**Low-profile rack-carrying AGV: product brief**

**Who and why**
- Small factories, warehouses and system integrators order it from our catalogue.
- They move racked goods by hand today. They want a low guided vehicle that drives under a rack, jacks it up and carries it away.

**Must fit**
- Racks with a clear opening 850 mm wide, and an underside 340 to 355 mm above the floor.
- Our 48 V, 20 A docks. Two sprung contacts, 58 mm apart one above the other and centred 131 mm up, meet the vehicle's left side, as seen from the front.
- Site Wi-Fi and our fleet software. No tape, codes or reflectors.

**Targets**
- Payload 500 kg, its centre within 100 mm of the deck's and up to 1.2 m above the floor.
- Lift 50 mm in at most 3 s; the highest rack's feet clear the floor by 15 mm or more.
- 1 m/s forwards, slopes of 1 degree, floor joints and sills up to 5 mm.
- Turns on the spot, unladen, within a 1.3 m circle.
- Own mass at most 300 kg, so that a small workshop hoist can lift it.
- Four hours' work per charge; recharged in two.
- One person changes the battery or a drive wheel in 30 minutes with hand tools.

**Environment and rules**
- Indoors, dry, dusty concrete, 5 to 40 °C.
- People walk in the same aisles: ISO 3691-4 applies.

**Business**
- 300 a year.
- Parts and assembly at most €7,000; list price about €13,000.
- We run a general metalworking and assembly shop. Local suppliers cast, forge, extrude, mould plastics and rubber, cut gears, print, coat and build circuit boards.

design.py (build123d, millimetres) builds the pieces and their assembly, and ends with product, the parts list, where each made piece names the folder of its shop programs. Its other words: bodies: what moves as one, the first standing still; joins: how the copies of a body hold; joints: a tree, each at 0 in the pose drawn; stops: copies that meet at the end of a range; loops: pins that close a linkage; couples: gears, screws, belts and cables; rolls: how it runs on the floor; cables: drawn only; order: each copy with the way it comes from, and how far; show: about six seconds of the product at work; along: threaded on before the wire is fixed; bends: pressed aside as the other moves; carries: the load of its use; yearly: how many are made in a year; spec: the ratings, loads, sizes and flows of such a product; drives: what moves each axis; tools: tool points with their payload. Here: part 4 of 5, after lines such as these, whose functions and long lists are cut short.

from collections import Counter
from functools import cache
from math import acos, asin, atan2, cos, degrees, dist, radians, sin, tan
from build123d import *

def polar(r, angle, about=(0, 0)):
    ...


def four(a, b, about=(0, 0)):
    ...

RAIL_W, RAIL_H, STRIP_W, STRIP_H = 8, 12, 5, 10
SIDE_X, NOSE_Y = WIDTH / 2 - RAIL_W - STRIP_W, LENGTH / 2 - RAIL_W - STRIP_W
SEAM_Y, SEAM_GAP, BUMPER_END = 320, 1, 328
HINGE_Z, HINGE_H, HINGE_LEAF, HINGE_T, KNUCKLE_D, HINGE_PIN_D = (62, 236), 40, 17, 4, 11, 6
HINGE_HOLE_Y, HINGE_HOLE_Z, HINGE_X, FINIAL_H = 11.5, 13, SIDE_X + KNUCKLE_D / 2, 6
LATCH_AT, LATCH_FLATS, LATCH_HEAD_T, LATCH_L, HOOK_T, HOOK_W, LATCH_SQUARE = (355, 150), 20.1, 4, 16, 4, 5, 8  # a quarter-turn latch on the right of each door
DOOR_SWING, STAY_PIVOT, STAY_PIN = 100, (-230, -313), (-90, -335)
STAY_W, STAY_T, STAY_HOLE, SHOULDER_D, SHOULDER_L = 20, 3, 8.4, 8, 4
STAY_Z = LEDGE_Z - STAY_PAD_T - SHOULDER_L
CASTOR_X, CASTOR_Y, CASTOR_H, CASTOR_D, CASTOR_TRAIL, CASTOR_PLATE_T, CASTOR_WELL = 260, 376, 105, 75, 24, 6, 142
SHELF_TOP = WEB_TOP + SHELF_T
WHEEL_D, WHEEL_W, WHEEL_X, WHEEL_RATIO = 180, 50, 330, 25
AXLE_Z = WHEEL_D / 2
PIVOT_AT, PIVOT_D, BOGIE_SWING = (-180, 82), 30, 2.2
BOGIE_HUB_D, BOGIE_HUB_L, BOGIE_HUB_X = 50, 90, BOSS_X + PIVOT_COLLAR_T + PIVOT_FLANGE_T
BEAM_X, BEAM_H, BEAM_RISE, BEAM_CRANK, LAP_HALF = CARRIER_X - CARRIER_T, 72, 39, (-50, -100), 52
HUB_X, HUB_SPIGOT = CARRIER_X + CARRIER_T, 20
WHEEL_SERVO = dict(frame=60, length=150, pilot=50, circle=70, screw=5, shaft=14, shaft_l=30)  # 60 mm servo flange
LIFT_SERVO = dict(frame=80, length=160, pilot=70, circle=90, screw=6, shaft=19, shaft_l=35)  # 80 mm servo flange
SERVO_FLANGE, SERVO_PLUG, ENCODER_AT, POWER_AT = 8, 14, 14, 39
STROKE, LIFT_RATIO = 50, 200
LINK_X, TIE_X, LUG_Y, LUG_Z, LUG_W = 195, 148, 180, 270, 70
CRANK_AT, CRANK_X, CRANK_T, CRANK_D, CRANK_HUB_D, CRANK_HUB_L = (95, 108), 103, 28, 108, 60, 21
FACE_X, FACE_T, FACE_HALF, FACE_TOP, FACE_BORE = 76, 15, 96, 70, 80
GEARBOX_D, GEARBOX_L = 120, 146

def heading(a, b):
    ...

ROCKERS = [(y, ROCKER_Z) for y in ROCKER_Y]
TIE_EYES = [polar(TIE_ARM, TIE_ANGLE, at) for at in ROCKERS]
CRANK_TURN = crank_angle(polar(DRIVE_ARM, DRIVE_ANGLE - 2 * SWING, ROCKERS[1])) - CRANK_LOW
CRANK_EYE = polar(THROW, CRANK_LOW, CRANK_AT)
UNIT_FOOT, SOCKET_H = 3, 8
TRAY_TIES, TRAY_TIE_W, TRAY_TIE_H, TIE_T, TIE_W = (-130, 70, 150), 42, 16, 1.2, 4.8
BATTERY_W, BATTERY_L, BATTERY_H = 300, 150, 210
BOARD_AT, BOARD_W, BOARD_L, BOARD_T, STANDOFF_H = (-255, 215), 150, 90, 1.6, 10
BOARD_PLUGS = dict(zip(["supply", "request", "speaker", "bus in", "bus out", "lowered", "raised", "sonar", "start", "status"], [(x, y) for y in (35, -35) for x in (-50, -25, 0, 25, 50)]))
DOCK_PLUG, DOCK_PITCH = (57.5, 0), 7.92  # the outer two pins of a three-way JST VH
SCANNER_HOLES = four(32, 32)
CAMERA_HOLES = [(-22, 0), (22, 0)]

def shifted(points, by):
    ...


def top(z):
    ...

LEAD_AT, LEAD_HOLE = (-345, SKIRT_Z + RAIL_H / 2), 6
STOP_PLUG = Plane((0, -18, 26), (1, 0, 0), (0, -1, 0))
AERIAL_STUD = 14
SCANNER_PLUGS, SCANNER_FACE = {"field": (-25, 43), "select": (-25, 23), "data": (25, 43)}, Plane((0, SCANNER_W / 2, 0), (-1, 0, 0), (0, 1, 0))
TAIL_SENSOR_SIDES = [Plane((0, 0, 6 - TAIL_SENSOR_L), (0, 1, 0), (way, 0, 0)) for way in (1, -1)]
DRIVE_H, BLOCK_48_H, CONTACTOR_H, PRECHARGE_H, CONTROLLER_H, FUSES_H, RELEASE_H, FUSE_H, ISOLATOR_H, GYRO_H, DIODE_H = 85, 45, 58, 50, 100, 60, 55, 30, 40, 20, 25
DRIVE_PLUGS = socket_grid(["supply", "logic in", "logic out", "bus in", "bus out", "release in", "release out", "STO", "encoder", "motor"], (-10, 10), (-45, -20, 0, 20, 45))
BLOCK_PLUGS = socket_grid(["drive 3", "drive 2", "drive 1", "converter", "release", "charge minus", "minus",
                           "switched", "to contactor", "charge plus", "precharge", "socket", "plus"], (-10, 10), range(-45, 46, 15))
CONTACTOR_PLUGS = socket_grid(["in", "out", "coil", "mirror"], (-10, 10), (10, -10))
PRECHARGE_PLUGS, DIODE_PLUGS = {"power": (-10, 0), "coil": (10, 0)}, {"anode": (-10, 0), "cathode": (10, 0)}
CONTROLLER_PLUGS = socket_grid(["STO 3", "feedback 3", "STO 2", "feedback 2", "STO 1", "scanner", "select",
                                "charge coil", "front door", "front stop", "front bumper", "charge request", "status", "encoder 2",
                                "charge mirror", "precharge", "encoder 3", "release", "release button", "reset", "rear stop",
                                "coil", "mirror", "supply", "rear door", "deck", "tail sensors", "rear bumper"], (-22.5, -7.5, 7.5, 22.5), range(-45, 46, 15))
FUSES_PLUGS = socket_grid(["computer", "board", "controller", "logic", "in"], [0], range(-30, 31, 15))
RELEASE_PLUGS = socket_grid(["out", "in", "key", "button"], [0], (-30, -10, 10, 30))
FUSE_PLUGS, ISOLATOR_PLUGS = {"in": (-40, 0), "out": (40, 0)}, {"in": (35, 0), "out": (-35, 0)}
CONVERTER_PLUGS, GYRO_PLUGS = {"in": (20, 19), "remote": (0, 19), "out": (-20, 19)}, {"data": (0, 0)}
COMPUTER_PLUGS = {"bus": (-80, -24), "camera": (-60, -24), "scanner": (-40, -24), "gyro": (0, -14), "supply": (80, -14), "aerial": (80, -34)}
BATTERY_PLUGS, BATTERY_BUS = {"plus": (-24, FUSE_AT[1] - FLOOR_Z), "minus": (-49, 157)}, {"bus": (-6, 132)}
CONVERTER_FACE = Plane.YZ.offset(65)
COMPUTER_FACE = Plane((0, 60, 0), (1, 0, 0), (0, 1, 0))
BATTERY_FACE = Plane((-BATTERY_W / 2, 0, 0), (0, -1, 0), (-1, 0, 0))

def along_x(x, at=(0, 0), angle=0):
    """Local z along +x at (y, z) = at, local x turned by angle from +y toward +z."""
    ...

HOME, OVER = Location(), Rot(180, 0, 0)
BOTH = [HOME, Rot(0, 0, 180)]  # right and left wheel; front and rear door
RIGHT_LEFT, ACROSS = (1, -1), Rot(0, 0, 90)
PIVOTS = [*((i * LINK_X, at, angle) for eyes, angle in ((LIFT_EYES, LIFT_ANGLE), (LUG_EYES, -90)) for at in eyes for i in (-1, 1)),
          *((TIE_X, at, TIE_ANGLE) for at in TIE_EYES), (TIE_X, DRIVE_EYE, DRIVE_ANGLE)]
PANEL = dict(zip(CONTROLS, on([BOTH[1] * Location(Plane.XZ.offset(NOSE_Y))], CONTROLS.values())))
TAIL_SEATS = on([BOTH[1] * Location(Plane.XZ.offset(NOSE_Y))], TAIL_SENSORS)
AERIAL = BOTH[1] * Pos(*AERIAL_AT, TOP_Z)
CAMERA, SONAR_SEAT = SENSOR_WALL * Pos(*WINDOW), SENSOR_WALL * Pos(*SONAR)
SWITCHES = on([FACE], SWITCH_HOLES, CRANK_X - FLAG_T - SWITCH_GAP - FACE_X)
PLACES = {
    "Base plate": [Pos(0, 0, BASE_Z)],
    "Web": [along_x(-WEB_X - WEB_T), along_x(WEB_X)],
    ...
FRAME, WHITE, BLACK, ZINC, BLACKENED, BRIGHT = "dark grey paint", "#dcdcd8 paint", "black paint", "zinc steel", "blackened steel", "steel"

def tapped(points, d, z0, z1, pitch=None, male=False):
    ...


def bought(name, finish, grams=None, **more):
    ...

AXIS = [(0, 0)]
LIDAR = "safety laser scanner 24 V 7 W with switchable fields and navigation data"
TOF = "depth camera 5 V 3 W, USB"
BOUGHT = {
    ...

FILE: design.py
    "Tail sensor nut": bought("sensor nut M18 x 1", "black plastic", 3, threads=tapped(AXIS, 18, 0, 4, 1)),
    "Door switch": bought("fail-safe inductive switch M12 x 1, 24 V, two OSSD outputs", "nickel", 30, threads=tapped(AXIS, 12, 0, -40, 1, True)),
    "Door switch nut": bought("sensor nut M12 x 1", "nickel", 4, threads=tapped(AXIS, 12, 0, 4, 1)),
    "Aerial": bought("low-profile Wi-Fi aerial 44 x 11 with M12 x 1 stud", "black plastic", 30, threads=tapped(AXIS, 12, 0, -AERIAL_STUD, 1, True)),
    "Aerial nut": bought("panel nut M12 x 1", "nickel", 4, threads=tapped(AXIS, 12, 0, 4, 1)),
    "Key switch": bought("key switch 22 mm, three positions (push, off, run), two separate contacts, 60 V 1 A", "stainless steel", 50, threads=tapped(AXIS, 22, 0, -18, 1, True)),
    "Charging socket": bought("two-pole charging socket 22 mm, 60 V 10 A, finger-proof, with flat cap", "black plastic", 35, threads=tapped(AXIS, 22, 0, -18, 1, True)),
    "Bumper strip": bought("self-adhesive safety contact strip 10 x 5, 24 V, with 8.2 kilohm end resistor", "black rubber", 70, material="rubber EPDM"),
    "Stop button": bought("emergency stop mushroom head 40 mm, M22", "#c8201e plastic", 35, threads=tapped(AXIS, 22, 0, -12, 1, True)),
    "Stop contacts": bought("emergency stop switch block, 2 NC, 24 V 3 A, with M22 collar nut", "yellow plastic", 40, threads=tapped(AXIS, 22, 0, 12, 1)),
    "Push button": bought("flush push button switch 22 mm, 1 NO + 1 NC, 24 V 2 A", "stainless steel", 40, threads=tapped(AXIS, 22, 0, -18, 1, True)),
    "Button nut": bought("panel nut M22 x 1", "nickel", 4, threads=tapped(AXIS, 22, 0, 4, 1)),
    "Scanner": bought(LIDAR, "black plastic", 650, threads=tapped(SCANNER_HOLES, 5, 0, 12)), "Scanner window": bought(LIDAR, "#560b10 plastic", 150), "Scanner lamp": bought(LIDAR, "#30e890 plastic", 1),
    "Camera": bought(TOF, "black plastic", 70, threads=tapped(CAMERA_HOLES, 4, 0, 10)), "Camera lens": bought(TOF, "#77736c plastic", 2),
    "Sonar": bought("ultrasonic sensor M18 x 1, 24 V 1 W", "#a09680 plastic", 45, threads=tapped(AXIS, 18, 19, -30, 1, True)),
    "Sonar nut": bought("sensor nut M18 x 1", "black plastic", 3, threads=tapped(AXIS, 18, 0, 4, 1)),
    "Speaker": bought("voice alarm speaker 24 V 5 W", "black plastic", 220),
    "Computer": bought("fanless industrial computer 24 V 30 W with CAN, Ethernet and Wi-Fi", BLACK, 1400),
    "Fuse holder": bought("fuse holder with MIDI fuse 58 V 60 A", "black plastic", 130),
    "Isolator": bought("battery isolator switch 48 V 100 A", "red plastic", 260),
    "Standoff": bought("hexagon standoff M3 x 10, male and female", "brass", material="brass C360", threads=tapped(AXIS, 3, 0, -5, male=True) + tapped(AXIS, 3, STANDOFF_H, STANDOFF_H - 7)),
    "Grommet": bought("rubber grommet 48 x 54 x 5", "black rubber", material="rubber EPDM"),
    "Servo drive": bought("servo drive 48 V 25 A, 60 A peak, with isolated 24 V logic supply, CANopen, two-channel STO, and safe brake output with looped-through release input", "#2f4f7f paint", 600),
    "Precharge relay": bought("precharge relay 48 V 5 A with 24 V coil and 22 ohm 25 W resistor", "black plastic", 110),
    "Charge diode": bought("ideal-diode blocking module 100 V 50 A, 4 milliohms, with insulated base", "black plastic", 70),
    "Power block": bought("three-bar power distribution block 48 V 100 A with a 58 V fuse in each branch", "grey plastic", 380),
    "Contactor": bought("sealed contactor 48 V 100 A with 24 V coil and mirror contact", "black plastic", 200),
    "Converter": bought("isolated DC-DC converter 48 V to 24 V 200 W with remote on/off", "aluminium", 600),
    "Gyro": bought("gyro and acceleration sensor 5 V, USB", "red paint", 50),
    "DIN rail": bought("top-hat rail EN 60715 35 x 7.5", ZINC, material="galvanised steel DX51D"),
    "Safety controller": bought("configurable safety controller 24 V, PL e, with contact, OSSD and 8.2 kilohm strip inputs, two sine-cosine encoder inputs with pass-through, delayed outputs and rail clip", "yellow plastic", 520),
    "Release supply": bought("isolated DC-DC converter 48 V to 24 V 30 W with remote on/off and rail clip", "grey plastic", 130),
    "Fuse block": bought("fused terminal block 24 V 10 A with rail clip", "grey plastic", 90),
    "Battery": bought("LiFePO4 battery 48 V 30 Ah with common-port protection board (BMS: 60 A out, 30 A in, cuts off a charge on over-voltage, heat and frost), thermistor and isolated CAN", "#27476e paint", 15000),
}


def some(name, *numbers):
    """The copies of a piece: all of them, or those with the numbers given."""
    return [f"{name}-{k}" for k in numbers or range(1, len(PLACES[name]) + 1)]


def share(names, k, parts=2):
    """The k-th of equal shares of the copies of each piece."""
    return [copy for name in names for copy in some(name)[k * len(PLACES[name]) // parts:(k + 1) * len(PLACES[name]) // parts]]


def every(*names):
    return share(names, 0, 1)


def pinned(*numbers):
    return some("Link pin", *numbers) + some("Keeper screw", *numbers)


def place_of(copy):
    name, number = copy.rsplit("-", 1)
    return PLACES[name][int(number) - 1]


def way_of(copy, sign=1):
    return [round(sign * v, 4) + 0.0 for v in Plane(place_of(copy)).z_dir]


def put(copies_, way, travel):
    return [{"put": copies_, "from": list(way), "travel": travel}]


def along_axis(copies_, travel=40, sign=1):
    """Steps that bring copies in along their own z."""
    ways = {}
    for copy in copies_:
        ways.setdefault(tuple(way_of(copy, sign)), []).append(copy)
    return [step for way, alike in ways.items() for step in put(alike, way, travel)]


def group(name, steps, way, travel):
    return [{"group": name, "steps": steps}, *put(["@" + name], way, travel)]


def group_by(name, steps, *path):
    return [{"group": name, "steps": steps}, {"put": ["@" + name], "path": [list(move) for move in path]}]


def pairs(kind, firsts, seconds):
    return [[a, b, kind] for a, b in zip(firsts, seconds, strict=True)]


def to_one(kind, copies_, other):
    return [[a, other, kind] for a in copies_]


ABOVE, BELOW, RIGHT, LEFT, AHEAD, BEHIND = (0, 0, 1), (0, 0, -1), (1, 0, 0), (-1, 0, 0), (0, -1, 0), (0, 1, 0)
SIDES, ENDS = ("right", "left"), ("front", "rear")
QUARTERS = [f"{end} {side}" for end in ENDS for side in SIDES[::-1]]
DOOR_PARTS = ["Stay pad", "Stay shim", "Stay spring", "Hinge backing", "Cup ring", "Cup floor", "Bumper rail", "Bumper strip", "Lead bush", "Stop button", "Stop contacts", "Door leaf", "Latch housing", "Latch nut"]
TAIL_FITTINGS = every("Push button", "Key switch", "Charging socket", "Aerial", "Tail sensor"), every("Button nut", "Aerial nut", "Tail sensor nut")
DOOR_TOPS = every("Door top", "Tail top")
FRAME_SCREWS, DOOR_SCREWS = ([share(["Hinge screw"], k, 4) for k in parts] for parts in ((0, 1), (2, 3)))
RAMPS = every("Door ramp", "Mirrored ramp")
DOOR_BACKINGS = [share(["Hinge backing"], k) for k in (0, 1)]
SHELVES = ["Shelf-1", "Mirrored shelf-1", "Mirrored shelf-2", "Shelf-2"]
LIFT_TORQUE = 260
LATCH_TURN = 90
ROCKER_ARMS = [some("Tie arm") + share(["Lift arm"], 0), some("Drive lever") + share(["Lift arm"], 1)]

BODIES = {"frame": ["Base plate-1"]}
JOINTS, COUPLES, DRIVES = [], [], []


def joint(name, kind, on_body, body, copies_, at, axis, **more):
    BODIES[body] = copies_
    JOINTS.append({"name": name, "type": kind, "on": on_body, "moves": body, "at": list(at), "axis": list(axis), **more})


for k, (side, i) in enumerate(zip(SIDES, RIGHT_LEFT)):
    bogie = share(["Wheel carrier", "Bogie hub", "Pivot bush", "Castor beam", "Castor pad", "Lap washer", "Lap screw", "Hub gearbox", "Hub screw", "Wheel motor", "Wheel motor screw"], k)
    joint(f"{side} bogie", "hinge", "frame", f"{side} bogie", bogie + some("Dowel", k + 1) + share(["Castor plate", "Castor screw"], 1 - k, 4), (i * (BOGIE_HUB_X + BOGIE_HUB_L / 2), *PIVOT_AT), RIGHT,
          range=[-BOGIE_SWING, BOGIE_SWING], holds_by="load")
    joint(f"{side} wheel", "hinge", f"{side} bogie", f"{side} wheel", share(["Hub output", "Rim", "Tyre", "Rim screw"], k), (i * WHEEL_X, 0, AXLE_Z), RIGHT)
    joint(f"{side} rotor", "hinge", f"{side} bogie", f"{side} rotor", share(["Wheel rotor", "Hub input"], k), (i * (HUB_X - HUB_SPIGOT), 0, AXLE_Z), RIGHT)
    COUPLES.append({"follows": f"{side} rotor", "drive": f"{side} wheel", "ratio": -WHEEL_RATIO, "between": share(["Hub input", "Hub output"], k), "unit": True})
    DRIVES.append({"joint": f"{side} wheel", "by": share(["Wheel motor", "Wheel rotor"], k), "rated": 29, "peak": 80, "speed": 640, "brake": True})
for k, (quarter, seat, (x, y)) in enumerate(zip(QUARTERS, ("left bogie", "right bogie", "frame", "frame"), four(CASTOR_X, CASTOR_Y))):
    joint(f"{quarter} swivel", "hinge", seat, f"{quarter} fork", some("Castor fork", k + 1), (x, y, CASTOR_H - 15), ABOVE)
    joint(f"{quarter} castor", "hinge", f"{quarter} fork", f"{quarter} castor", some("Castor wheel", k + 1), (x, y + CASTOR_TRAIL, CASTOR_D / 2), RIGHT)
joint("lift crank", "hinge", "frame", "crank", every("Lift output", "Crank", "Crank pin", "Crank washer", "Crank screw", "Switch flag", "Flag screw", "Bearing ball", "Circlip"),
      (CRANK_X, *CRANK_AT), RIGHT, range=[0, round(CRANK_TURN, 1)])
joint("lift rotor", "hinge", "frame", "lift rotor", every("Lift rotor", "Lift input"), (FACE_X - GEARBOX_L, *CRANK_AT), RIGHT)
COUPLES.append({"follows": "lift rotor", "drive": "lift crank", "ratio": LIFT_RATIO, "between": every("Lift input", "Lift output"), "unit": True})
DRIVES.append({"joint": "lift crank", "by": every("Lift motor", "Lift rotor"), "rated": LIFT_TORQUE, "peak": 500, "speed": 90, "brake": True})
joint("big end", "hinge", "crank", "drive rod", every("Drive rod", "Bearing ring") + some("Link bush", 11), (TIE_X, *CRANK_EYE), RIGHT)
for k, (end, pins) in enumerate(zip(ENDS, ((1, 2, 9), (3, 4, 10, 11)))):
    joint(f"{end} rocker", "hinge", "frame", f"{end} rocker", share(["Rocker tube", "Rocker bush"], k) + ROCKER_ARMS[k] + pinned(*pins), (0, *ROCKERS[k]), LEFT)
joint("tie", "hinge", "rear rocker", "tie rod", every("Tie rod") + some("Link bush", 9, 10), (TIE_X, *TIE_EYES[1]), RIGHT)
for k, quarter in enumerate(QUARTERS):
    joint(f"{quarter} link", "hinge", f"{ENDS[k // 2]} rocker", f"{quarter} link", some("Lift link", k + 1) + some("Link bush", 2 * k + 1, 2 * k + 2), (PIVOTS[k][0], *PIVOTS[k][1]), RIGHT)
joint("lift", "slide", "frame", "deck", every("Carrier pan", "Carrier lug", "Lug plate", "Lug screw", "Pan corner", "Stud socket", "Lock screw", "Post socket", "Guide post", "Post washer", "Post screw",
                                              "Deck", "Deck stud", "Deck screw", "Deck mat") + pinned(5, 6, 7, 8),
      (0, 0, SHELF_TOP), ABOVE, range=[0, STROKE])
for k, (end, j, own) in enumerate(zip(ENDS, (-1, 1), (every("Front skirt", "Brow", "Slot floor", "Slot wall", "Slot roof") + share(["Lead clip"], 0), every("Rear skirt") + sum(TAIL_FITTINGS, [])))):
    joint(f"{end} door", "hinge", "frame", f"{end} door", own + [DOOR_TOPS[k]] + share(DOOR_PARTS, k) + DOOR_SCREWS[k] + some("Stay screw", k + 1) + some("Tie mount", k + 1),
          (-HINGE_X, j * SEAM_Y, sum(HINGE_Z) / 2), (0, 0, j), range=[0, DOOR_SWING], holds_by=share(["Stay shim", "Door stay"], k), after={f"{end} latch": LATCH_TURN})
    joint(f"{end} latch", "hinge", f"{end} door", f"{end} latch", share(["Latch insert", "Latch hook", "Latch screw"], k), (SIDE_X, j * LATCH_AT[0], LATCH_AT[1]), RIGHT, range=[0, LATCH_TURN], holds_by=share(["Latch housing", "Latch insert"], k))
    joint(f"{end} stay", "hinge", "frame", f"{end} stay", some("Door stay", k + 1), (STAY_PIVOT[0], -j * STAY_PIVOT[1], STAY_Z + STAY_T / 2), ABOVE)

LOOPS = [{"between": between, "at": [x, *at], "axis": list(RIGHT)} for between, (x, at, angle) in [
    (["drive rod", "rear rocker"], PIVOTS[10]), (["tie rod", "front rocker"], PIVOTS[8]),
    *(([f"{quarter} link", "deck"], pivot) for quarter, pivot in zip(QUARTERS, PIVOTS[4:8]))]]
LOOPS += [{"between": [f"{end} stay", f"{end} door"], "type": "slot", "at": [STAY_PIN[0], i * STAY_PIN[1], STAY_Z + STAY_T / 2], "axis": list(ABOVE),
           "along": [*polar(1, i * heading(STAY_PIVOT, STAY_PIN)), 0]} for end, i in zip(ENDS, (1, -1))]

JOINS = [
    # frame, bogies, lift bracket, rockers, forks and carrier: MIG fillets
    *to_one("weld", every("Web", "Front bulkhead", "Rear bulkhead", "Castor bracket", "Panel post"), "Base plate-1"),
    *to_one("weld", every("Web", "Buffer lug") + SHELVES[:2] + share(["Door post", "Stay lug"], 0), "Front bulkhead-1"),
    *to_one("weld", every("Web", "Castor bracket") + SHELVES[2:] + share(["Door post", "Stay lug"], 1), "Rear bulkhead-1"),
    *pairs("weld", SHELVES, some("Web", 1, 2, 1, 2)), *pairs("weld", SHELVES, every("Panel lug", "Panel post")), *pairs("weld", some("Pivot boss"), some("Web", 2, 1)),
    *pairs("weld", some("Bogie hub"), some("Wheel carrier")), *pairs("weld", some("Castor pad"), some("Castor beam")),
    *to_one("weld", every("Lift face", "Lift gusset"), "Lift foot-1"), *to_one("weld", every("Lift gusset"), "Lift face-1"),
    *to_one("weld", ROCKER_ARMS[0], "Rocker tube-1"), *to_one("weld", ROCKER_ARMS[1], "Rocker tube-2"),
    *pairs("weld", some("Carrier lug"), some("Lug plate", 1, 1, 2, 2, 3, 3, 4, 4)), *to_one("weld", every("Pan corner", "Stud socket", "Post socket"), "Carrier pan-1"),
    # covers: TIG seams, ground flush
    *pairs("weld", some("Stay pad"), DOOR_TOPS),
    *to_one("weld", share(["Cup ring", "Bumper rail"], 0) + DOOR_BACKINGS[0] + every("Slot floor", "Brow"), "Front skirt-1"), *to_one("weld", ["Door top-1", "Slot roof-1"], "Brow-1"),
    *to_one("weld", every("Tail top") + share(["Cup ring", "Bumper rail"], 1) + DOOR_BACKINGS[1], "Rear skirt-1"),
    *pairs("weld", some("Slot wall"), some("Slot floor")), *to_one("weld", some("Slot wall"), "Slot roof-1"), *pairs("weld", some("Cup floor"), some("Cup ring")),
    # adhesive backs, rubber grips and press fits
    *pairs("glue", some("Tie mount"), every("Front skirt", "Rear skirt", "Front bulkhead", "Rear bulkhead")), ["Battery pad-1", "Battery clamp-1", "glue"],
    *to_one("glue", share(["Lead clip"], 0), "Front skirt-1"), *to_one("glue", share(["Lead clip"], 1), "Rear bulkhead-1"),
    *pairs("glue", some("Tray tie"), [tray for tray in some("Cable tray") for y in TRAY_TIES]),
    *pairs("glue", some("Bumper strip"), some("Bumper rail")), ["Deck mat-1", "Deck-1", "glue"], *pairs("press", some("Lead bush"), some("Bumper rail")),
    *pairs("overmould", some("Tyre"), some("Rim")),  # TPU of 93 Shore A, injection-moulded on the grooved, knurled and primed rim
    *pairs("press", some("Pivot bush"), some("Bogie hub", 1, 1, 2, 2)), *pairs("press", some("Rocker bush"), some("Rocker tube", 1, 1, 2, 2)),
    *pairs("press", some("Link bush"), some("Lift link", 1, 1, 2, 2, 3, 3, 4, 4) + some("Tie rod", 1, 1) + some("Drive rod")),
    *pairs("press", some("Dowel"), some("Wheel carrier") + some("Base plate", 1, 1)), *pairs("press", some("Latch pin"), some("Door post", 2, 4)),
    ["Bearing ring-1", "Drive rod-1", "press"], ["Crank pin-1", "Crank-1", "press"], ["Circlip-1", "Crank pin-1", "snap"],
    *pairs("clamp", every("Safety controller", "Fuse block", "Release supply"), some("DIN rail", 1, 2, 2)),
]


def frame_steps():
    return [{"put": ["Base plate-1"]}, *put(every("Web"), ABOVE, 200), *along_axis(every("Pivot boss"), 160),
            *put(["Front bulkhead-1"], AHEAD, 200), *put(["Rear bulkhead-1"], BEHIND, 200), *put(every("Castor bracket"), ABOVE, 280), *put(every("Panel post"), ABOVE, 280),
            *put(SHELVES[::2], LEFT, 160), *put(SHELVES[1::2], RIGHT, 160), *put(some("Panel lug", 1), LEFT, 20), *put(some("Panel lug", 2), RIGHT, 20),
            *put(share(["Door post", "Stay lug"], 0) + every("Buffer lug"), AHEAD, 200), *put(share(["Door post", "Stay lug"], 1), BEHIND, 200)]


def castor_beam(k):
    """It is threaded through the bulkhead from the nose, and the pivot pin through it."""
    steps = [{"put": some("Castor beam", k + 1)}, *put(some("Castor pad", k + 1), BELOW, 20)]
    return [*group_by(f"{SIDES[k]} beam", steps, (0, -18, 0), (0, BEAM_CRANK[1] - BEAM_CRANK[0], BEAM_RISE), (0, -280, 0)),
            *along_axis(some("Pivot pin", k + 1), 170), *along_axis(some("Pivot cap", 2 * k + 1), 30), *along_axis(some("Pivot screw", 2 * k + 1), 40)]


def drive_module(k):
    out, inward = ((RIGHT, LEFT), (LEFT, RIGHT))[k]
    own = lambda *names: share(names, k)
    steps = [{"put": own("Wheel carrier")}, *put(own("Bogie hub"), out, 100), *along_axis(own("Pivot bush")), *put(some("Dowel", k + 1), inward, 20),
             *put(own("Hub gearbox", "Hub input", "Hub output"), out, 60), *along_axis(own("Hub screw")),
             *put(own("Wheel motor", "Wheel rotor"), inward, 60), *along_axis(own("Wheel motor screw"), 170),
             *group(f"{SIDES[k]} wheel", [{"put": own("Rim")}, {"put": own("Tyre"), "in_place": "poured"}], out, 70), *along_axis(own("Rim screw"), 60)]
    return [*group(f"{SIDES[k]} drive module", steps, out, 280), *along_axis(own("Lap washer"), 100), *along_axis(own("Lap screw"), 110),
            *along_axis(some("Pivot cap", 2 * k + 2), 30), *along_axis(some("Pivot screw", 2 * k + 2), 40)]


def bushed(name, link_, bushes, way, travel):
    return group(name, [{"put": [link_]}, *put(bushes, RIGHT, 30)], way, travel)


def pin_up(*numbers):
    return along_axis(some("Link pin", *numbers), 50) + along_axis(some("Keeper screw", *numbers), 20)


def lift_drive():
    rod = [{"put": ["Drive rod-1"]}, *put(some("Link bush", 11), RIGHT, 30), *put(every("Bearing ring", "Bearing ball"), RIGHT, 30)]
    crank = [{"put": ["Crank-1"]}, *put(["Crank pin-1"], RIGHT, 40), *put(["Switch flag-1"], LEFT, 20), *along_axis(every("Flag screw"))]
    steps = [{"put": ["Lift foot-1"]}, *put(["Lift face-1"], ABOVE, 40), *put(every("Lift gusset"), LEFT, 110),
             *put(every("Lift gearbox", "Lift input", "Lift output"), LEFT, 160), *along_axis(every("Gearbox screw")),
             *put(every("Lift motor", "Lift rotor"), LEFT, 60), *along_axis(every("Lift motor screw"), 180),
             *group("crank", crank, RIGHT, 70), *along_axis(every("Crank washer")), *along_axis(every("Crank screw")),
             *group("drive rod", rod, RIGHT, 40), *along_axis(every("Circlip"), 8)]
    return [*group_by("lift drive", steps, (0, 0, 9), (6, 0, 0), (0, 0, 160), (0, -60, 0), (0, 0, 130)), *along_axis(every("Lift foot screw"), 270),
            *put(every("Lift switch"), LEFT, 60), *put(every("Switch nut"), LEFT, 50)]


def rocker(k):
    arms = sorted(ROCKER_ARMS[k], key=lambda copy: abs(place_of(copy).position.X + way_of(copy)[0]))
    steps = [{"put": some("Rocker tube", k + 1)}, *(step for a in arms for step in put([a], RIGHT if place_of(a).position.X > 0 else LEFT, 120)), *along_axis(share(["Rocker bush"], k))]
    for n in (2 * k + 1, 2 * k + 2):
        steps += bushed(f"{QUARTERS[n - 1]} link", f"Lift link-{n}", some("Link bush", 2 * n - 1, 2 * n), ABOVE, 100)
        steps += group(f"{QUARTERS[n - 1]} fork", [{"put": some("Lug plate", n)}, *put(some("Carrier lug", 2 * n - 1, 2 * n), BELOW, 20)], ABOVE, 60)
    steps += pin_up(2 * k + 1, 2 * k + 2, 2 * k + 5, 2 * k + 6)
    return [*group_by(f"{ENDS[k]} rocker", steps, *([(0, 0, 40), (0, -50, 0)] if k else []), (0, 0, 230)),
            *along_axis(share(["Shaft shim"], k), 150), *along_axis(share(["Short shaft"], k), 150), *along_axis(share(["Shaft screw"], k), 150)]


def rods():
    return [*({"put": [copy], "path": [[-90, 0, 0], [0, 0, 30], [0, -50, 0], [0, 0, 240]]} for copy in pinned(11)),
            *bushed("tie rod", "Tie rod-1", some("Link bush", 9, 10), (0, -0.3, 1), 140), *pin_up(9, 10)]


def carrier():
    """The rest screws are set until the pan lies level on all four; the posts are tightened last, where their bushings put them."""
    steps = [{"put": ["Carrier pan-1"]}, *put(every("Pan corner", "Stud socket", "Post socket"), BELOW, 80),
             *put(every("Guide post"), BELOW, 80), *along_axis(every("Post washer")), *along_axis(every("Post screw"))]
    return group("carrier", steps, ABOVE, 200) + along_axis(every("Lug screw"), 30)


def electrical_plate():
    steps = [{"put": ["Electrical plate-1"]}, *put(["DIN rail-1"], ABOVE, 20), *along_axis(some("Rail screw", 1, 2)), *put(["Safety controller-1"], BEHIND, 90),
             *put(every("Servo drive", "Power block", "Contactor", "Precharge relay", "Charge diode"), ABOVE, 130)]
    return [*group("electrical plate", steps, ABOVE, 280), *put(["Gyro-1"], ABOVE, 280), *along_axis(every("Unit screw", "Plate screw"), 270)]


def sensor_head():
    steps = [{"put": ["Scanner table-1"]}, *put(every("Camera bracket", "Sonar bracket"), ABOVE, 30), *along_axis(every("Bracket screw"), 80),
             *put(every("Camera", "Camera lens"), AHEAD, 40), *along_axis(every("Camera screw"), 80), *put(["Sonar-1"], BEHIND, 80), *along_axis(every("Sonar nut"), 60),
             *put(every("Scanner", "Scanner window", "Scanner lamp"), ABOVE, 80), *along_axis(every("Scanner screw"))]
    return group("sensor head", steps, ABOVE, 280) + along_axis(every("Table screw"), 270)


def door(k):
    own = lambda *names: share(names, k)
    out, inward = ((AHEAD, BEHIND), (BEHIND, AHEAD))[k]
    steps = [{"put": [("Front skirt-1", "Rear skirt-1")[k]]}, *put(DOOR_BACKINGS[k], inward, 40),
             *group(f"{ENDS[k]} cup", [{"put": own("Cup ring")}, *along_axis(own("Cup floor"), 20, -1)], way_of(own("Cup ring")[0], -1), 60)]
    if k == 0:
        steps += [{"put": every("Slot floor"), "path": [[0, 0, 10], [0, -160, 0]]}] + put(every("Slot wall"), ABOVE, 90) + put(["Slot roof-1"], ABOVE, 20) + put(["Brow-1"], ABOVE, 20)
    lid = [{"put": [DOOR_TOPS[k]]}, *(step for name in ("Stay pad", "Stay spring", "Stay shim", "Door stay") for step in put(own(name), BELOW, 20)), *along_axis(some("Stay screw", k + 1), 20)]
    steps += group(f"{ENDS[k]} lid", lid, inward, 170) + put(own("Bumper rail"), BELOW, 30) + put(own("Bumper strip"), BELOW, 30) + along_axis(own("Lead bush"), 20)
    steps += along_axis(own("Stop button"), 60) + along_axis(own("Stop contacts"), 50)
    steps.append({"put": some("Tie mount", k + 1), "path": [[20, 0, 0], [0, 70 * inward[1], 0]]})
    steps += along_axis(TAIL_FITTINGS[0]) + along_axis(TAIL_FITTINGS[1], 50) if k else along_axis(share(["Lead clip"], 0), 180)
    steps += group(f"{ENDS[k]} latch", [{"put": own("Latch housing", "Latch insert")}], RIGHT, 40) + along_axis(own("Latch nut"), 40)
    steps += put(own("Latch hook"), LEFT, 20) + along_axis(own("Latch screw"), 20)
    for n in (2 * k + 1, 2 * k + 2):
        steps += put([f"{name}-{n}" for name in ("Frame leaf", "Door leaf", "Hinge pin")], LEFT, 20)
    steps += along_axis(DOOR_SCREWS[k], 20)
    return group(f"{ENDS[k]} door", steps, out, 200) + along_axis(FRAME_SCREWS[k], 20) + along_axis(some("Stay screw", k + 3), 30)


# Service
#   Doors, each hinged on the left and opened by a quarter turn of its latch: battery, isolator, fuses, converter and release supply at the rear; computer, I/O board and sensors at the front.
#   A side panel, on two screws: wheel and drive module, which slides off its pivot once the frame is jacked; behind the left module the lift motor.
#   The deck lifts off once its four set screws are slack, which are reached with the lift raised or the panels off. Drives, contactors and safety controller
#   then stand under the carrier's window; eight screws from above free the carrier from the linkage.
#   With the side panels off, slings go on the four eye bolts.
ORDER = [
    *frame_steps(), *along_axis(some("Dowel", 3, 4), 150), *put(every("Rest screw", "Eye bolt"), ABOVE, 35),
    *({"put": some("Rest nut", k, k + 2), "path": [[0, 0, -20], [160 * i, 0, 0]]} for k, i in ((1, -1), (2, 1))),
    *put(["Deck switch-1"], ABOVE, 60), {"put": ["Deck switch nut-1"], "path": [[0, 0, -40], [0, 45, 0], [0, 0, -30], [-100, 0, 0]]},
    *along_axis(every("Grommet", "Door grommet"), 20), *put(some("Web grommet", 1, 2), LEFT, 20), *put(some("Web grommet", 3, 4), RIGHT, 20), *along_axis(some("Tie mount", 3, 4), 180),
    {"put": share(["Lead clip"], 1), "path": [[0, -70, 0], [0, 0, 70]]},
    *put(every("Cable tray"), ABOVE, 270), *along_axis(every("Tray screw"), 270), *put(every("Tray tie"), ABOVE, 270),
    *group("charging block", [{"put": ["Charging block-1"]}, *along_axis(every("Charging contact")), *along_axis(every("Contact sleeve"), 30, -1),
                               *along_axis(every("Contact washer")), *along_axis(every("Contact screw"))], LEFT, 60),
    *({"put": every(name), "path": [[0, 110, 0], [-80, 0, 0]]} for name in ("Block washer", "Block screw")), *castor_beam(0), *castor_beam(1),
    *(step for k in range(4) for step in put(share(["Castor plate", "Castor fork", "Castor wheel"], k, 4), BELOW, 100)), *along_axis(every("Castor screw"), 100),
    *put(every("Bogie buffer"), AHEAD, 140), *along_axis(every("Buffer screw"), 160),
    *electrical_plate(), *lift_drive(), *rocker(0), *rocker(1), *rods(), *put(["Cable bridge-1"], ABOVE, 280), *along_axis(every("Bridge screw"), 270), *drive_module(0), *drive_module(1),
    *put(every("Ball bushing"), ABOVE, 120), *along_axis(every("Bushing screw"), 80), *carrier(),

    *along_axis(["DIN rail-2"], 180), *along_axis(some("Rail screw", 3, 4), 180), *({"put": every(name), "path": [[-70, 0, 0], [0, 180, 0]]} for name in ("Release supply", "Fuse block")),
    *along_axis(every("Computer", "Fuse holder", "Isolator", "Converter", "Standoff"), 180), *along_axis(every("Wall screw"), 180), *along_axis(every("IO board"), 160), *along_axis(every("Board screw"), 160),
    *(step for k, out in enumerate((AHEAD, BEHIND)) for step in group(f"{ENDS[k]} ramp", [{"put": [RAMPS[k]]}, *put(share(["Door switch"], k), ABOVE, 60), *along_axis(share(["Door switch nut"], k))], out, 180)),
    *along_axis(every("Ramp screw"), 180),
    *put(["Speaker-1"], ABOVE, 270), *along_axis(every("Speaker screw"), 270), *sensor_head(),
    *put(["Battery-1"], BEHIND, 200), *put(every("Battery stop"), BEHIND, 100), *along_axis(every("Stop washer"), 20), *along_axis(every("Stop screw"), 30),
    *group("battery clamp", [{"put": ["Battery clamp-1"]}, *put(["Battery pad-1"], BELOW, 20)], ABOVE, 60), *along_axis(every("Clamp washer"), 20), *along_axis(every("Clamp screw"), 20),
    *put(every("Hinge shim"), LEFT, 20), *door(0), *door(1), *along_axis(every("Latch pin"), 30), *put(every("Top cover"), ABOVE, 30), *along_axis(every("Cover screw"), 30),
    *group("deck", [{"put": ["Deck-1"]}, *put(every("Deck stud"), BELOW, 20), *along_axis(every("Deck screw")), *put(["Deck mat-1"], ABOVE, 20)], ABOVE, 60), *along_axis(every("Lock screw"), 110),
    *put(["Left panel-1"], LEFT, 70), *put(["Right panel-1"], RIGHT, 70), *along_axis(every("Side screw"), 30),
]


def plug(place, at=(0, 0), z=SOCKET_H, body="frame"):
    mouth = Plane(place * Pos(*at, z))
    return body, mouth.origin, mouth.z_dir


def plugs(name, copy, table, face):
    return {f"{name} {use}": plug(place_of(copy) * Location(face), at) for use, at in table.items()}


def motor_plugs(name, copy, servo, body):
    side = place_of(copy) * Location(Plane.YZ.offset(servo["frame"] / 2))
    return {f"{name} {use}": plug(side, (0, at - servo["length"]), SERVO_PLUG, body) for use, at in (("motor", POWER_AT), ("encoder", ENCODER_AT))}


BOARD_PLUG_H = 7
PLUGS = {
    **{name: at for k in (1, 2, 3) for name, at in plugs(f"drive {k}", f"Servo drive-{k}", DRIVE_PLUGS, top(DRIVE_H)).items()},
    **plugs("block", "Power block-1", BLOCK_PLUGS, top(BLOCK_48_H)), **plugs("24 V", "Fuse block-1", FUSES_PLUGS, top(FUSES_H)),
    **plugs("charge contactor", "Contactor-1", CONTACTOR_PLUGS, top(CONTACTOR_H)), **plugs("main contactor", "Contactor-2", CONTACTOR_PLUGS, top(CONTACTOR_H)),
    **plugs("precharge", "Precharge relay-1", PRECHARGE_PLUGS, top(PRECHARGE_H)), **plugs("release", "Release supply-1", RELEASE_PLUGS, top(RELEASE_H)),
    **plugs("diode", "Charge diode-1", DIODE_PLUGS, top(DIODE_H)), **plugs("controller", "Safety controller-1", CONTROLLER_PLUGS, top(CONTROLLER_H)), **plugs("converter", "Converter-1", CONVERTER_PLUGS, CONVERTER_FACE),
    **plugs("fuse", "Fuse holder-1", FUSE_PLUGS, top(FUSE_H)), **plugs("isolator", "Isolator-1", ISOLATOR_PLUGS, top(ISOLATOR_H)),
    **plugs("battery", "Battery-1", BATTERY_PLUGS, BATTERY_FACE), **plugs("battery", "Battery-1", BATTERY_BUS, Plane.YZ.offset(BATTERY_W / 2)),
    **plugs("computer", "Computer-1", COMPUTER_PLUGS, COMPUTER_FACE), **plugs("gyro", "Gyro-1", GYRO_PLUGS, top(GYRO_H)),
    **plugs("scanner", "Scanner-1", SCANNER_PLUGS, SCANNER_FACE),
    **plugs("board", "IO board-1", BOARD_PLUGS | dict(zip(("dock plus", "dock minus"), shifted([(0, 0), (DOCK_PITCH, 0)], DOCK_PLUG))), top(BOARD_T + BOARD_PLUG_H - SOCKET_H)),
    **motor_plugs("right", "Wheel motor-1", WHEEL_SERVO, "right bogie"), **motor_plugs("left", "Wheel motor-2", WHEEL_SERVO, "left bogie"),
    **motor_plugs("lift", "Lift motor-1", LIFT_SERVO, "frame"),
    "camera": plug(CAMERA * OVER), "sonar": plug(SONAR_SEAT * OVER, z=40), "speaker": plug(place_of("Speaker-1"), z=36 + SOCKET_H),
    "lowered switch": plug(SWITCHES[0] * OVER, z=48), "raised switch": plug(SWITCHES[1] * OVER, z=48), "deck switch": plug(place_of("Deck switch-1") * OVER, z=48),
    **{name: plug(at, z=6) for name, at in zip(("charge minus", "dock minus", "charge plus", "dock plus"), PLACES["Contact screw"])},
    **{f"{end} stop": plug(at * Location(STOP_PLUG), body=f"{end} door") for end, at in zip(ENDS, PLACES["Stop contacts"])},
    **{f"{end} bumper": plug(door_ * along_x(SIDE_X + RAIL_W, LEAD_AT) * OVER, z=0, body=f"{end} door") for end, door_ in zip(ENDS, BOTH)},
    **{f"{end} door switch": plug(at * OVER, z=48) for end, at in zip(ENDS, PLACES["Door switch"])},
    **{f"tail {use}": plug(PANEL[use] * OVER, z=32, body="rear door") for use in ("charging socket", "reset button", "start button")},
    **{f"tail {use}": plug(PANEL[control] * OVER, (x, 0), 32, "rear door") for control, uses in (("key switch", ("key run", "key push")), ("release button", ("release NO", "release NC"))) for use, x in zip(uses, (-5, 5))},
    **{f"{side} tail sensor {use}": plug(at * Location(face), body="rear door") for side, at in zip(SIDES, TAIL_SEATS) for use, face in zip(("out", "in"), TAIL_SENSOR_SIDES)},
    "tail aerial": plug(AERIAL * OVER, z=AERIAL_STUD, body="rear door"),
}


def cable(d, colour, first, last, corners, moving=0):
    """A cable from plug to plug by way of corners, which are rounded; the first few of them move with the first plug."""
    (body, start, out), (last_body, end, into) = PLUGS[first], PLUGS[last]
    points, radius = [start, *map(Vector, corners), end], 4 * d
    through = [(body, start, out)]
    for k, (a, b, c) in enumerate(zip(points, points[1:], points[2:])):
        u, v = (b - a).normalized(), (c - b).normalized()
        reach = radius * tan(radians(u.get_angle(v)) / 2)
        for point, way in ((b - u * reach, u), (b + v * reach, v)):
            if (point - through[-1][1]).length > 4 and (point - end).length > 4:
                through.append((body if k < moving else "frame", point, way))
    through.append((last_body, end, -into))
    return {"d": d, "finish": f"{colour} rubber", "through": [[on_body, [round(v, 1) for v in point], [round(v, 3) for v in way]] for on_body, point, way in through]}


# Supply rails
#   48 V live:     battery (30 Ah, 60 A) > 60 A fuse > isolator > power block, on 10 mm2. It feeds the converter and the release supply, each on its own branch fuse.
#                  All charge enters the battery's one port, whose protection board ends it by itself; the port takes 30 A, and a charger wakes a battery that has cut off.
#                  Dock, 20 A: contacts > blocking diode > charge contactor > 30 A branch fuse. The battery cannot reach the contacts, so the I/O board senses only a dock on them.
#                  It then asks the safety controller for the contactor, which opens it at any stop and reads its mirror contact.
#                  Hand charger, 10 A: socket > 1.5 mm2 > 15 A branch fuse. Isolator and main fuse each make the socket and its lead dead.
#   48 V switched: power block > main contactor > power block > three servo drives, 20 A each at most in steady work, on two cores of 2.5 mm2.
#                  Before the contactor closes, the precharge relay fills the drives' 3 mF through 22 ohms: 2.5 A at most, 0.5 s.
#   24 V, 8 A:     converter, on with the key at "run" > fused block > computer, I/O board, safety controller (which feeds scanner, tail sensors, door and deck switches)
#                  and the drives' logic and brakes, so that encoders and CAN live through every stop.
#   24 V, 1.2 A:   release supply, on with the key at "push" > release button, held > the wheel drives' release inputs > safety controller. The vehicle can be pushed, but not driven.
#                  At "run" the controller bars driving while that line is live or the button's NC contact is open, so a stuck button or key is found before it matters.
#   5 V:           the computer's USB sockets for camera and gyro; the I/O board's own regulator.
#   No rail is tied to the frame.
# Only the red and black 48 V leads of 6 and 7 mm and the two dock leads are single cores; every other cable holds its own return.
# Drives 1, 2 and 3 work the lift, the left and the right wheel. Each motor cable holds three phases, the screen and the brake's pair; each encoder has its own cable.
# The wheels' encoders go to the safety controller first, which reads their sine and cosine itself and passes them on to the drives.
# CAN runs computer > I/O board > drive 1 > drive 2 > drive 3 > battery, and ends in 120 ohms at computer and battery. The scanner talks Ethernet to the computer.
# Stops: scanner, tail sensors, both stop buttons, both bumpers and both door switches each have an input of the safety controller. The wheel drives brake on their motors at 1 m/s2,
#   into the battery, while the controller watches the ramp (SS1). At standstill, after 1.2 s or as soon as the ramp is missed, it opens both STO channels of each drive,
#   which also shuts the brakes. The lift's STO opens at once. A bumper is answered at the tyres' full grip, 1.5 m/s2 or more.
#   After a stop by scanner or tail sensors the vehicle goes on by itself. The others then drop the main contactor too, and need the reset button; a mirror contact that has stuck bars the reset.
# Fields: from the wheels' encoders and the deck switch the controller picks the scanner's field: 0.9 m long at 1 m/s, as wide as the rack unless the switch says that the deck is down,
#   and short and narrow below 0.3 m/s, to go under a rack or to the dock.
# Backwards it allows 0.3 m/s while the tail sensors see nothing within 0.3 m; in a spin, 0.3 m/s at the corners straight after the scanner has seen the swept circle clear.
#   Otherwise it allows 0.08 m/s, from which the vehicle stands within the strip's 5 mm: 1.6 mm in the 20 ms that it takes to answer, and 2.1 mm of braking.
# The I/O board reads the two lift switches, the ultrasonic sensor, the start button, the controller's state and the dock's voltage, and switches the charge request and the speaker.
#   The request is switched on the high side, as the controller's 24 V inputs (IEC 61131-2) take it; the speaker on the low side.
#   Only leads of one pin-out share a plug: supply JST PH 2, charge request PH 3, speaker XH 2, inputs XH 3, CAN XH 4 with a TVS array at each socket, dock VH.
# Harness: the mains and the leads from the tail pass outside the webs, then under both rockers, tied down in the trays. Leads that cross the front rocker's tube lie on the cable bridge
#   or pass beneath; the key's and the release button's run in clips on the rear bulkhead. None passes through a fork, or within 10 mm of an arm, link or rod.
# Each door's leads hang in a slack loop between two tie mounts. Plugs, ring lugs and the ties that bundle the harness every 100 mm are not drawn
CABLES = [
    cable(10, "orange", "lift motor", "drive 1 motor", [(-191, 95, 210), (-60, 95, 210), (-60, -195, 210), (-140, -195, 210)]),
    cable(9, "orange", "left motor", "drive 2 motor", [(-160, -290, 90), (10, -290, 90), (10, -290, 175), (10, -195, 175)]),
    cable(9, "orange", "right motor", "drive 3 motor", [(160, -235, 90), (160, -235, 180), (10, -235, 180), (10, -155, 180)]),
    cable(7, "red", "battery plus", "fuse in", [(-200, 400, 220)]),
    cable(7, "red", "fuse out", "isolator in", [(-280, 378, 220), (-275, 378, 165)]),
    cable(7, "red", "isolator out", "block plus", [(-205, 380, 165), (-250, 380, 125), (-305, 380, 125), (-305, 220, 145), (-305, 220, 80), (-210, 220, 80), (-210, 170, 40), (-210, -220, 40), (-210, -220, 185), (-125, -220, 185), (-125, -155, 185)]),
    cable(7, "black", "battery minus", "block minus", [(-200, 425, 190), (-200, 425, 125), (-315, 390, 125), (-315, 230, 145), (-315, 230, 80), (-200, 230, 80), (-200, 175, 40), (-200, -195, 40), (-200, -195, 115), (-200, -255, 115), (-200, -255, 55), (-200, -115, 55), (-140, -115, 55), (-140, -115, 125), (-140, -175, 125)]),
    cable(8, "black", "block drive 1", "drive 1 supply", [(-80, -175, 195), (-80, -100, 195), (20, -100, 195), (20, -215, 195), (-50, -215, 195)]),
    cable(8, "black", "block drive 2", "drive 2 supply", [(-65, -175, 170), (-65, -290, 170), (100, -290, 170), (100, -215, 170)]),
    cable(8, "black", "block drive 3", "drive 3 supply", [(-50, -175, 205), (100, -175, 205)]),
    cable(7, "red", "block to contactor", "main contactor in", [(-65, -155, 205), (55, -155, 205), (55, -55, 205)]),
    cable(7, "red", "main contactor out", "block switched", [(75, -55, 205), (-50, -55, 205), (-50, -155, 205)]),
    cable(6, "red", "charge plus", "diode anode", [(-300, -269, 148), (-300, -220, 148), (-300, -220, 215), (-300, -290, 215), (-245, -290, 215), (-245, -290, 165), (-245, -240, 165), (-180, -240, 165), (-180, -240, 100), (-30, -240, 100), (-30, -130, 100)]),
    cable(6, "red", "diode cathode", "charge contactor in", [(-10, -130, 100), (60, -130, 100), (60, -60, 100), (60, -60, 195), (60, -110, 195), (10, -110, 195), (10, -55, 195)]),
    cable(6, "red", "charge contactor out", "block charge plus", [(30, -55, 210), (30, -145, 210), (30, -145, 120), (30, -85, 120), (-80, -85, 120), (-80, -155, 120)]),
    cable(6, "black", "charge minus", "block charge minus", [(-300, -269, 90), (-300, -269, 40), (-245, -269, 40), (-245, -215, 40), (-245, -215, 175), (-245, -265, 175), (-125, -265, 175), (-125, -175, 175)]),
    cable(3, "red", "dock plus", "board dock plus", [(-250, -269, 170), (-250, -240, 170), (-220, -240, 170), (-220, -290, 170), (-220, -290, 215), (-145, -290, 215), (-145, -350, 215), (-197.5, -350, 215)]),
    cable(3, "black", "dock minus", "board dock minus", [(-295, -269, 114), (-295, -240, 114), (-295, -240, 160), (-220, -240, 160), (-220, -290, 160), (-150, -290, 160), (-150, -290, 190), (-150, -345, 190), (-150, -345, 215), (-189.6, -345, 215)]),
    cable(5, "green", "lift encoder", "drive 1 encoder", [(-216, 95, 195), (-216, -60, 195), (-115, -60, 195), (-115, -195, 195)]),
    cable(5, "green", "left encoder", "controller encoder 2", [(-135, -90, 90), (-135, -90, 130), (-135, -50, 130), (-175, -50, 130), (-175, -50, 170), (-110, -50, 170)]),
    cable(5, "green", "right encoder", "controller encoder 3", [(135, -80, 90), (-5, -80, 90), (-5, -35, 90), (-5, -35, 175), (-50, -35, 175)]),
    cable(5, "black", "block precharge", "precharge power", [(-95, -155, 160), (-95, -195, 160), (-10, -195, 160), (-10, -195, 120), (-10, -140, 120), (105, -140, 120), (105, -55, 120)]),
    cable(5, "black", "tail charging socket", "block socket", [(-200, 415, 260), (-345, 415, 260), (-345, 415, 195), (-345, 365, 195), (-345, 365, 125), (-345, 320, 125), (-345, 320, 240), (-305, 320, 240), (-305, 320, 160), (-305, 210, 160), (-305, 210, 85), (-190, 210, 85), (-190, 210, 40), (-190, -230, 40), (-110, -230, 40), (-110, -230, 145), (-110, -155, 145)], 5),
    cable(4, "yellow", "rear stop", "controller rear stop", [(-300.8, 400.6, 220), (-345, 400.6, 220), (-345, 360, 220), (-345, 360, 130), (-345, 325, 130), (-345, 325, 240), (-305, 325, 240), (-305, 325, 155), (-305, 230, 155), (-250, 230, 155), (-250, 230, 105), (-150, 230, 105), (-150, 145, 105), (-150, 145, 170), (-150, -35, 170), (-110, -35, 170)], 4),
    cable(3, "yellow", "rear bumper", "controller rear bumper", [(-365, 345, 26), (-365, 345, 190), (-365, 405, 190), (-315, 405, 190), (-315, 405, 225), (-345, 405, 225), (-345, 355, 225), (-345, 355, 135), (-345, 330, 135), (-345, 330, 240), (-305, 330, 240), (-305, 330, 150), (-305, 225, 150), (-250, 225, 150), (-250, 225, 105), (-155, 225, 105), (-155, 145, 105), (-155, 145, 165), (-155, -20, 165), (-110, -20, 165)], 8),
    cable(3, "yellow", "right tail sensor out", "left tail sensor in", []),
    cable(3, "yellow", "left tail sensor out", "controller tail sensors", [(-305, 460, 125), (-305, 460, 200), (-305, 395, 200), (-340, 395, 200), (-340, 360, 200), (-340, 360, 130), (-340, 325, 130), (-340, 325, 233), (-310, 325, 233), (-310, 325, 155), (-310, 235, 155), (-310, 235, 85), (-190, 235, 85), (-190, 235, 40), (-95, 235, 40), (-95, 35, 40), (-95, 35, 165), (-95, -20, 165)], 6),
    cable(3, "grey", "tail reset button", "controller reset", [(40, 425, 260), (10, 425, 260), (10, 465, 260), (10, 465, 205), (-295, 465, 205), (-295, 390, 205), (-350, 390, 205), (-350, 360, 205), (-350, 360, 130), (-350, 325, 130), (-350, 325, 245), (-300, 325, 245), (-300, 325, 155), (-300, 235, 155), (-300, 235, 90), (-185, 235, 90), (-185, 235, 45), (-95, 235, 45), (-95, 40, 45), (-95, 40, 170), (-95, -35, 170)], 9),
    cable(3, "grey", "tail release NC", "controller release button", [(-125, 425, 260), (-185, 425, 260), (-185, 460, 260), (-185, 460, 225), (-295, 460, 225), (-295, 410, 225), (-350, 410, 225), (-350, 355, 225), (-350, 355, 135), (-350, 330, 135), (-350, 330, 245), (-300, 330, 245), (-300, 330, 150), (-300, 240, 150), (-300, 240, 100), (-220, 240, 100), (-220, 145, 100), (-220, 145, 175), (-220, -35, 175), (-80, -35, 175)], 9),
    cable(3, "grey", "tail start button", "board start", [(80, 420, 260), (5, 420, 260), (5, 465, 260), (5, 465, 225), (-300, 465, 225), (-300, 435, 225), (-300, 435, 195), (-350, 435, 195), (-350, 365, 195), (-350, 365, 125), (-350, 320, 125), (-350, 320, 245), (-300, 320, 245), (-300, 320, 160), (-300, 235, 160), (-250, 235, 160), (-250, 235, 95), (-180, 235, 95), (-180, 235, 45), (-180, -225, 45), (-140, -225, 45), (-140, -225, 150), (-140, -255, 150), (-140, -255, 180), (-140, -340, 180), (-230, -340, 180)], 10),
    cable(3, "black", "tail aerial", "computer aerial", [(-200, 405, 265), (-340, 405, 265), (-340, 435, 265), (-340, 435, 195), (-340, 365, 195), (-340, 365, 125), (-340, 320, 125), (-340, 320, 233), (-310, 320, 233), (-310, 320, 160), (-310, 225, 160), (-310, 225, 70), (-195, 225, 70), (-195, 225, 40), (-195, -290, 40), (120, -290, 40), (120, -290, 190), (120, -335, 190), (80, -335, 190)], 6),
    cable(3, "grey", "tail release NO", "release button", [(-115, 410, 260), (-360, 410, 260), (-360, 355, 260), (-360, 355, 135), (-360, 330, 135), (-360, 330, 255), (-315, 330, 255), (-315, 290, 255), (140, 290, 255), (140, 330, 255), (255, 330, 255), (255, 330, 225), (255, 360, 225), (255, 360, 275), (255, 400, 275), (305, 400, 275)], 4),
    cable(3, "grey", "tail key push", "release key", [(-85, 405, 260), (-360, 405, 260), (-360, 405, 215), (-360, 360, 215), (-360, 360, 130), (-360, 325, 130), (-360, 325, 260), (-315, 325, 260), (-315, 290, 260), (140, 290, 260), (140, 345, 260), (180, 345, 260), (180, 345, 225), (245, 345, 225), (245, 345, 255), (245, 380, 255), (305, 380, 255)], 5),
    cable(3, "grey", "tail key run", "converter remote", [(-75, 400, 260), (-295, 400, 260), (-295, 400, 210), (-295, 430, 210), (-330, 430, 210), (-330, 395, 210), (-360, 395, 210), (-360, 365, 210), (-360, 365, 125), (-360, 320, 125), (-360, 320, 265), (-315, 320, 265), (-315, 290, 265), (140, 290, 265), (140, 350, 265), (180, 350, 265), (180, 350, 235), (210, 350, 235), (210, 350, 275), (210, 320, 275)], 9),
    cable(5, "black", "block converter", "converter in", [(-95, -175, 165), (-135, -175, 165), (-135, -175, 205), (-135, -290, 205), (205, -290, 205), (205, -290, 40), (205, 225, 40), (205, 225, 105), (245, 225, 105), (245, 290, 105), (295, 290, 105), (295, 290, 155), (295, 365, 155), (295, 365, 285), (230, 365, 285), (230, 320, 285)]),
    cable(4, "black", "block release", "release in", [(-110, -175, 140), (-110, -225, 140), (-65, -225, 140), (-65, -225, 45), (200, -225, 45), (200, 230, 45), (200, 230, 100), (245, 230, 100), (245, 290, 100), (245, 290, 165), (305, 290, 165), (305, 385, 165), (305, 385, 235)]),
    cable(5, "blue", "converter out", "24 V in", [(190, 320, 285), (190, 395, 285), (235, 395, 285), (235, 395, 235), (275, 395, 235), (275, 395, 275)]),
    cable(4, "blue", "24 V controller", "controller supply", [(275, 390, 245), (325, 390, 245), (325, 315, 245), (325, 315, 165), (325, 225, 165), (325, 225, 100), (220, 225, 100), (220, 135, 100), (220, 135, 175), (220, -20, 175), (-50, -20, 175)]),
    cable(4, "blue", "24 V computer", "computer supply", [(275, 390, 215), (325, 390, 215), (325, 320, 215), (325, 320, 160), (325, 230, 160), (325, 230, 95), (210, 230, 95), (210, 230, 40), (210, -290, 40), (125, -290, 40), (125, -290, 195), (125, -355, 195), (80, -355, 195), (80, -315, 195)]),
    cable(4, "blue", "24 V board", "board supply", [(275, 390, 230), (320, 390, 230), (320, 390, 170), (320, 235, 170), (320, 235, 90), (200, 235, 90), (200, 235, 40), (200, -235, 40), (-145, -235, 40), (-145, -235, 185), (-145, -340, 185), (-305, -340, 185), (-305, -340, 250)]),
    cable(4, "blue", "24 V logic", "drive 1 logic in", [(275, 395, 260), (315, 395, 260), (315, 395, 170), (315, 235, 170), (315, 235, 95), (195, 235, 95), (195, 235, 40), (195, -230, 40), (-75, -230, 40), (-75, -230, 95), (-75, -270, 95), (-75, -270, 160), (-75, -215, 160)]),
    cable(3, "blue", "release out", "drive 2 release in", [(305, 380, 215), (275, 380, 215), (275, 380, 165), (315, 380, 165), (315, 240, 165), (315, 240, 85), (190, 240, 85), (190, 240, 45), (190, -195, 45), (190, -195, 95), (155, -195, 95), (155, -195, 150), (100, -195, 150)]),
    cable(4, "purple", "drive 3 bus out", "battery bus", [(10, -175, 160), (50, -175, 160), (50, -225, 160), (50, -225, 90), (185, -225, 90), (185, -225, 45), (185, 240, 45), (185, 240, 90), (300, 240, 90), (300, 290, 90), (300, 290, 165), (300, 330, 165), (245, 330, 165), (245, 370, 165)]),
    cable(3, "yellow", "rear door switch", "controller rear door", [(340, 330, 200), (310, 330, 200), (310, 330, 165), (310, 220, 165), (310, 220, 95), (215, 220, 95), (215, 135, 95), (215, 135, 180), (215, -20, 180), (-65, -20, 180)]),
    cable(5, "green", "controller feedback 2", "drive 2 encoder", [(-65, -65, 205), (-105, -65, 205), (-105, -140, 205), (-105, -140, 160), (-15, -140, 160), (-15, -235, 160), (35, -235, 160), (35, -195, 160)]),
    cable(5, "green", "controller feedback 3", "drive 3 encoder", [(-35, -65, 180), (-35, -25, 180), (-35, -25, 225), (-35, -195, 225), (-35, -195, 185), (-35, -155, 185), (35, -155, 185)]),
    cable(4, "yellow", "controller STO 1", "drive 1 STO", [(-80, -65, 205), (-80, -140, 205), (-135, -140, 205), (-135, -140, 165), (-95, -140, 165), (-95, -195, 165)]),
    cable(4, "yellow", "controller STO 2", "drive 2 STO", [(-50, -65, 220), (-50, -195, 220), (55, -195, 220)]),
    cable(4, "yellow", "controller STO 3", "drive 3 STO", [(-20, -65, 215), (-20, -155, 215), (55, -155, 215)]),
    cable(5, "yellow", "scanner field", "controller scanner", [(25, -330, 195), (-140, -330, 195), (-140, -205, 195), (-95, -205, 195), (-95, -65, 195)]),
    cable(4, "yellow", "scanner select", "controller select", [(25, -335, 175), (25, -335, 240), (-25, -335, 240), (-25, -335, 200), (-155, -335, 200), (-155, -205, 200), (-110, -205, 200), (-110, -65, 200)]),
    cable(4, "yellow", "front stop", "controller front stop", [(300.8, -400.6, 210), (255, -445, 210), (255, -463, 178), (255, -463, 128), (-270, -463, 128), (-325, -440, 128), (-350, -400, 128), (-350, -400, 205), (-350, -360, 205), (-350, -360, 130), (-350, -325, 130), (-350, -325, 245), (-145, -325, 245), (-145, -325, 190), (-145, -205, 190), (-100, -205, 190), (-100, -90, 190), (-10, -90, 190), (-10, -50, 190), (-50, -50, 190)], 10),
    cable(3, "yellow", "front bumper", "controller front bumper", [(358, -345, 26), (358, -345, 120), (358, -400, 120), (330, -442, 120), (275, -463, 122), (-275, -463, 122), (-330, -442, 120), (-360, -395, 120), (-360, -395, 195), (-360, -355, 195), (-360, -355, 135), (-360, -330, 135), (-360, -330, 240), (-150, -330, 240), (-150, -330, 205), (-150, -145, 205), (-65, -145, 205), (-65, -50, 205)], 11),
    cable(3, "yellow", "front door switch", "controller front door", [(340, -330, 210), (120, -330, 210), (120, -180, 210), (60, -180, 210), (60, -50, 210), (60, -50, 175), (-35, -50, 175)]),
    cable(3, "yellow", "deck switch", "controller deck", [(-312, -247, 180), (-130, -247, 180), (-130, -135, 180), (-130, -135, 210), (-80, -135, 210), (-80, -20, 210)]),
    cable(4, "grey", "controller coil", "main contactor coil", [(-20, -20, 170), (55, -20, 170), (55, 20, 170), (55, 20, 130), (55, -35, 130)]),
    cable(3, "grey", "main contactor mirror", "controller mirror", [(75, -35, 165), (75, 10, 165), (-35, 10, 165), (-35, -20, 165)]),
    cable(3, "grey", "controller precharge", "precharge coil", [(-35, -35, 170), (-35, 15, 170), (75, 15, 170), (75, -35, 170), (105, -35, 170)]),
    cable(4, "grey", "controller charge coil", "charge contactor coil", [(-20, -50, 170), (50, -50, 170), (50, -50, 130), (50, 5, 130), (10, 5, 130), (10, -35, 130)]),
    cable(3, "grey", "charge contactor mirror", "controller charge mirror", [(30, -35, 165), (30, 5, 165), (-20, 5, 165), (-20, -35, 165)]),
    cable(3, "grey", "board request", "controller charge request", [(-280, -350, 250), (-280, -350, 205), (-280, -320, 205), (-155, -320, 205), (-155, -130, 205), (-110, -130, 205), (-110, -50, 205), (-80, -50, 205)]),
    cable(3, "grey", "controller status", "board status", [(-95, -50, 200), (-95, -230, 200), (-135, -230, 200), (-135, -335, 200), (-135, -335, 235), (-205, -335, 235), (-205, -335, 180)]),
    cable(3, "blue", "drive 2 release out", "drive 3 release in", [(75, -195, 170), (130, -195, 170), (130, -155, 170), (100, -155, 170)]),
    cable(3, "blue", "drive 3 release out", "controller release", [(75, -155, 190), (75, -90, 190), (40, -90, 190), (40, -35, 190), (-65, -35, 190)]),
    cable(4, "blue", "drive 1 logic out", "drive 2 logic in", [(-95, -215, 205), (75, -215, 205)]),
    cable(4, "blue", "drive 2 logic out", "drive 3 logic in", [(55, -215, 175), (15, -215, 175), (15, -175, 175), (75, -175, 175)]),
    cable(4, "purple", "computer bus", "board bus in", [(-80, -325, 205), (-80, -380, 205), (-135, -380, 205), (-135, -340, 205), (-230, -340, 205), (-230, -340, 250)]),
    cable(4, "purple", "board bus out", "drive 1 bus in", [(-205, -340, 250), (-205, -340, 210), (-155, -340, 210), (-155, -300, 210), (-115, -300, 210), (-115, -215, 210)]),
    cable(4, "purple", "drive 1 bus out", "drive 2 bus in", [(-140, -215, 155), (-140, -255, 155), (35, -255, 155), (35, -215, 155)]),
    cable(4, "purple", "drive 2 bus out", "drive 3 bus in", [(10, -215, 155), (10, -255, 155), (10, -255, 115), (80, -255, 115), (80, -255, 155), (80, -175, 155), (35, -175, 155)]),
    cable(5, "black", "scanner data", "computer scanner", [(-25, -325, 195), (-25, -325, 235), (15, -325, 235), (15, -325, 195), (-40, -325, 195)]),
    cable(4, "black", "camera", "computer camera", [(-78, -405, 195), (-78, -405, 155), (-78, -365, 155), (-10, -365, 155), (-10, -365, 200), (-10, -325, 200), (-60, -325, 200)]),
    cable(4, "black", "gyro data", "computer gyro", [(-75, 15, 215), (-75, -135, 215), (-125, -135, 215), (-125, -315, 215), (0, -315, 215)]),
    cable(4, "grey", "speaker", "board speaker", [(0, -412, 145), (-95, -412, 145), (-95, -340, 145), (-95, -340, 200), (-255, -340, 200), (-255, -340, 250)]),
    cable(3, "grey", "sonar", "board sonar", [(92, -355, 193), (92, -355, 150), (-215, -355, 150), (-215, -355, 180), (-255, -355, 180)]),
    cable(3, "grey", "lowered switch", "board lowered", [(-80, 173, 125.9), (-80, 173, 155), (-80, 10, 155), (-80, 10, 220), (-80, -140, 220), (-130, -140, 220), (-130, -345, 220), (-305, -345, 220), (-305, -345, 180)]),
    cable(3, "grey", "raised switch", "board raised", [(35, 17, 125.9), (35, -60, 125.9), (35, -60, 190), (35, -120, 190), (-95, -120, 190), (-95, -210, 190), (-140, -210, 190), (-140, -350, 190), (-140, -350, 220), (-250, -350, 220), (-250, -350, 180), (-280, -350, 180)]),
]

PAYLOAD_KG = 500
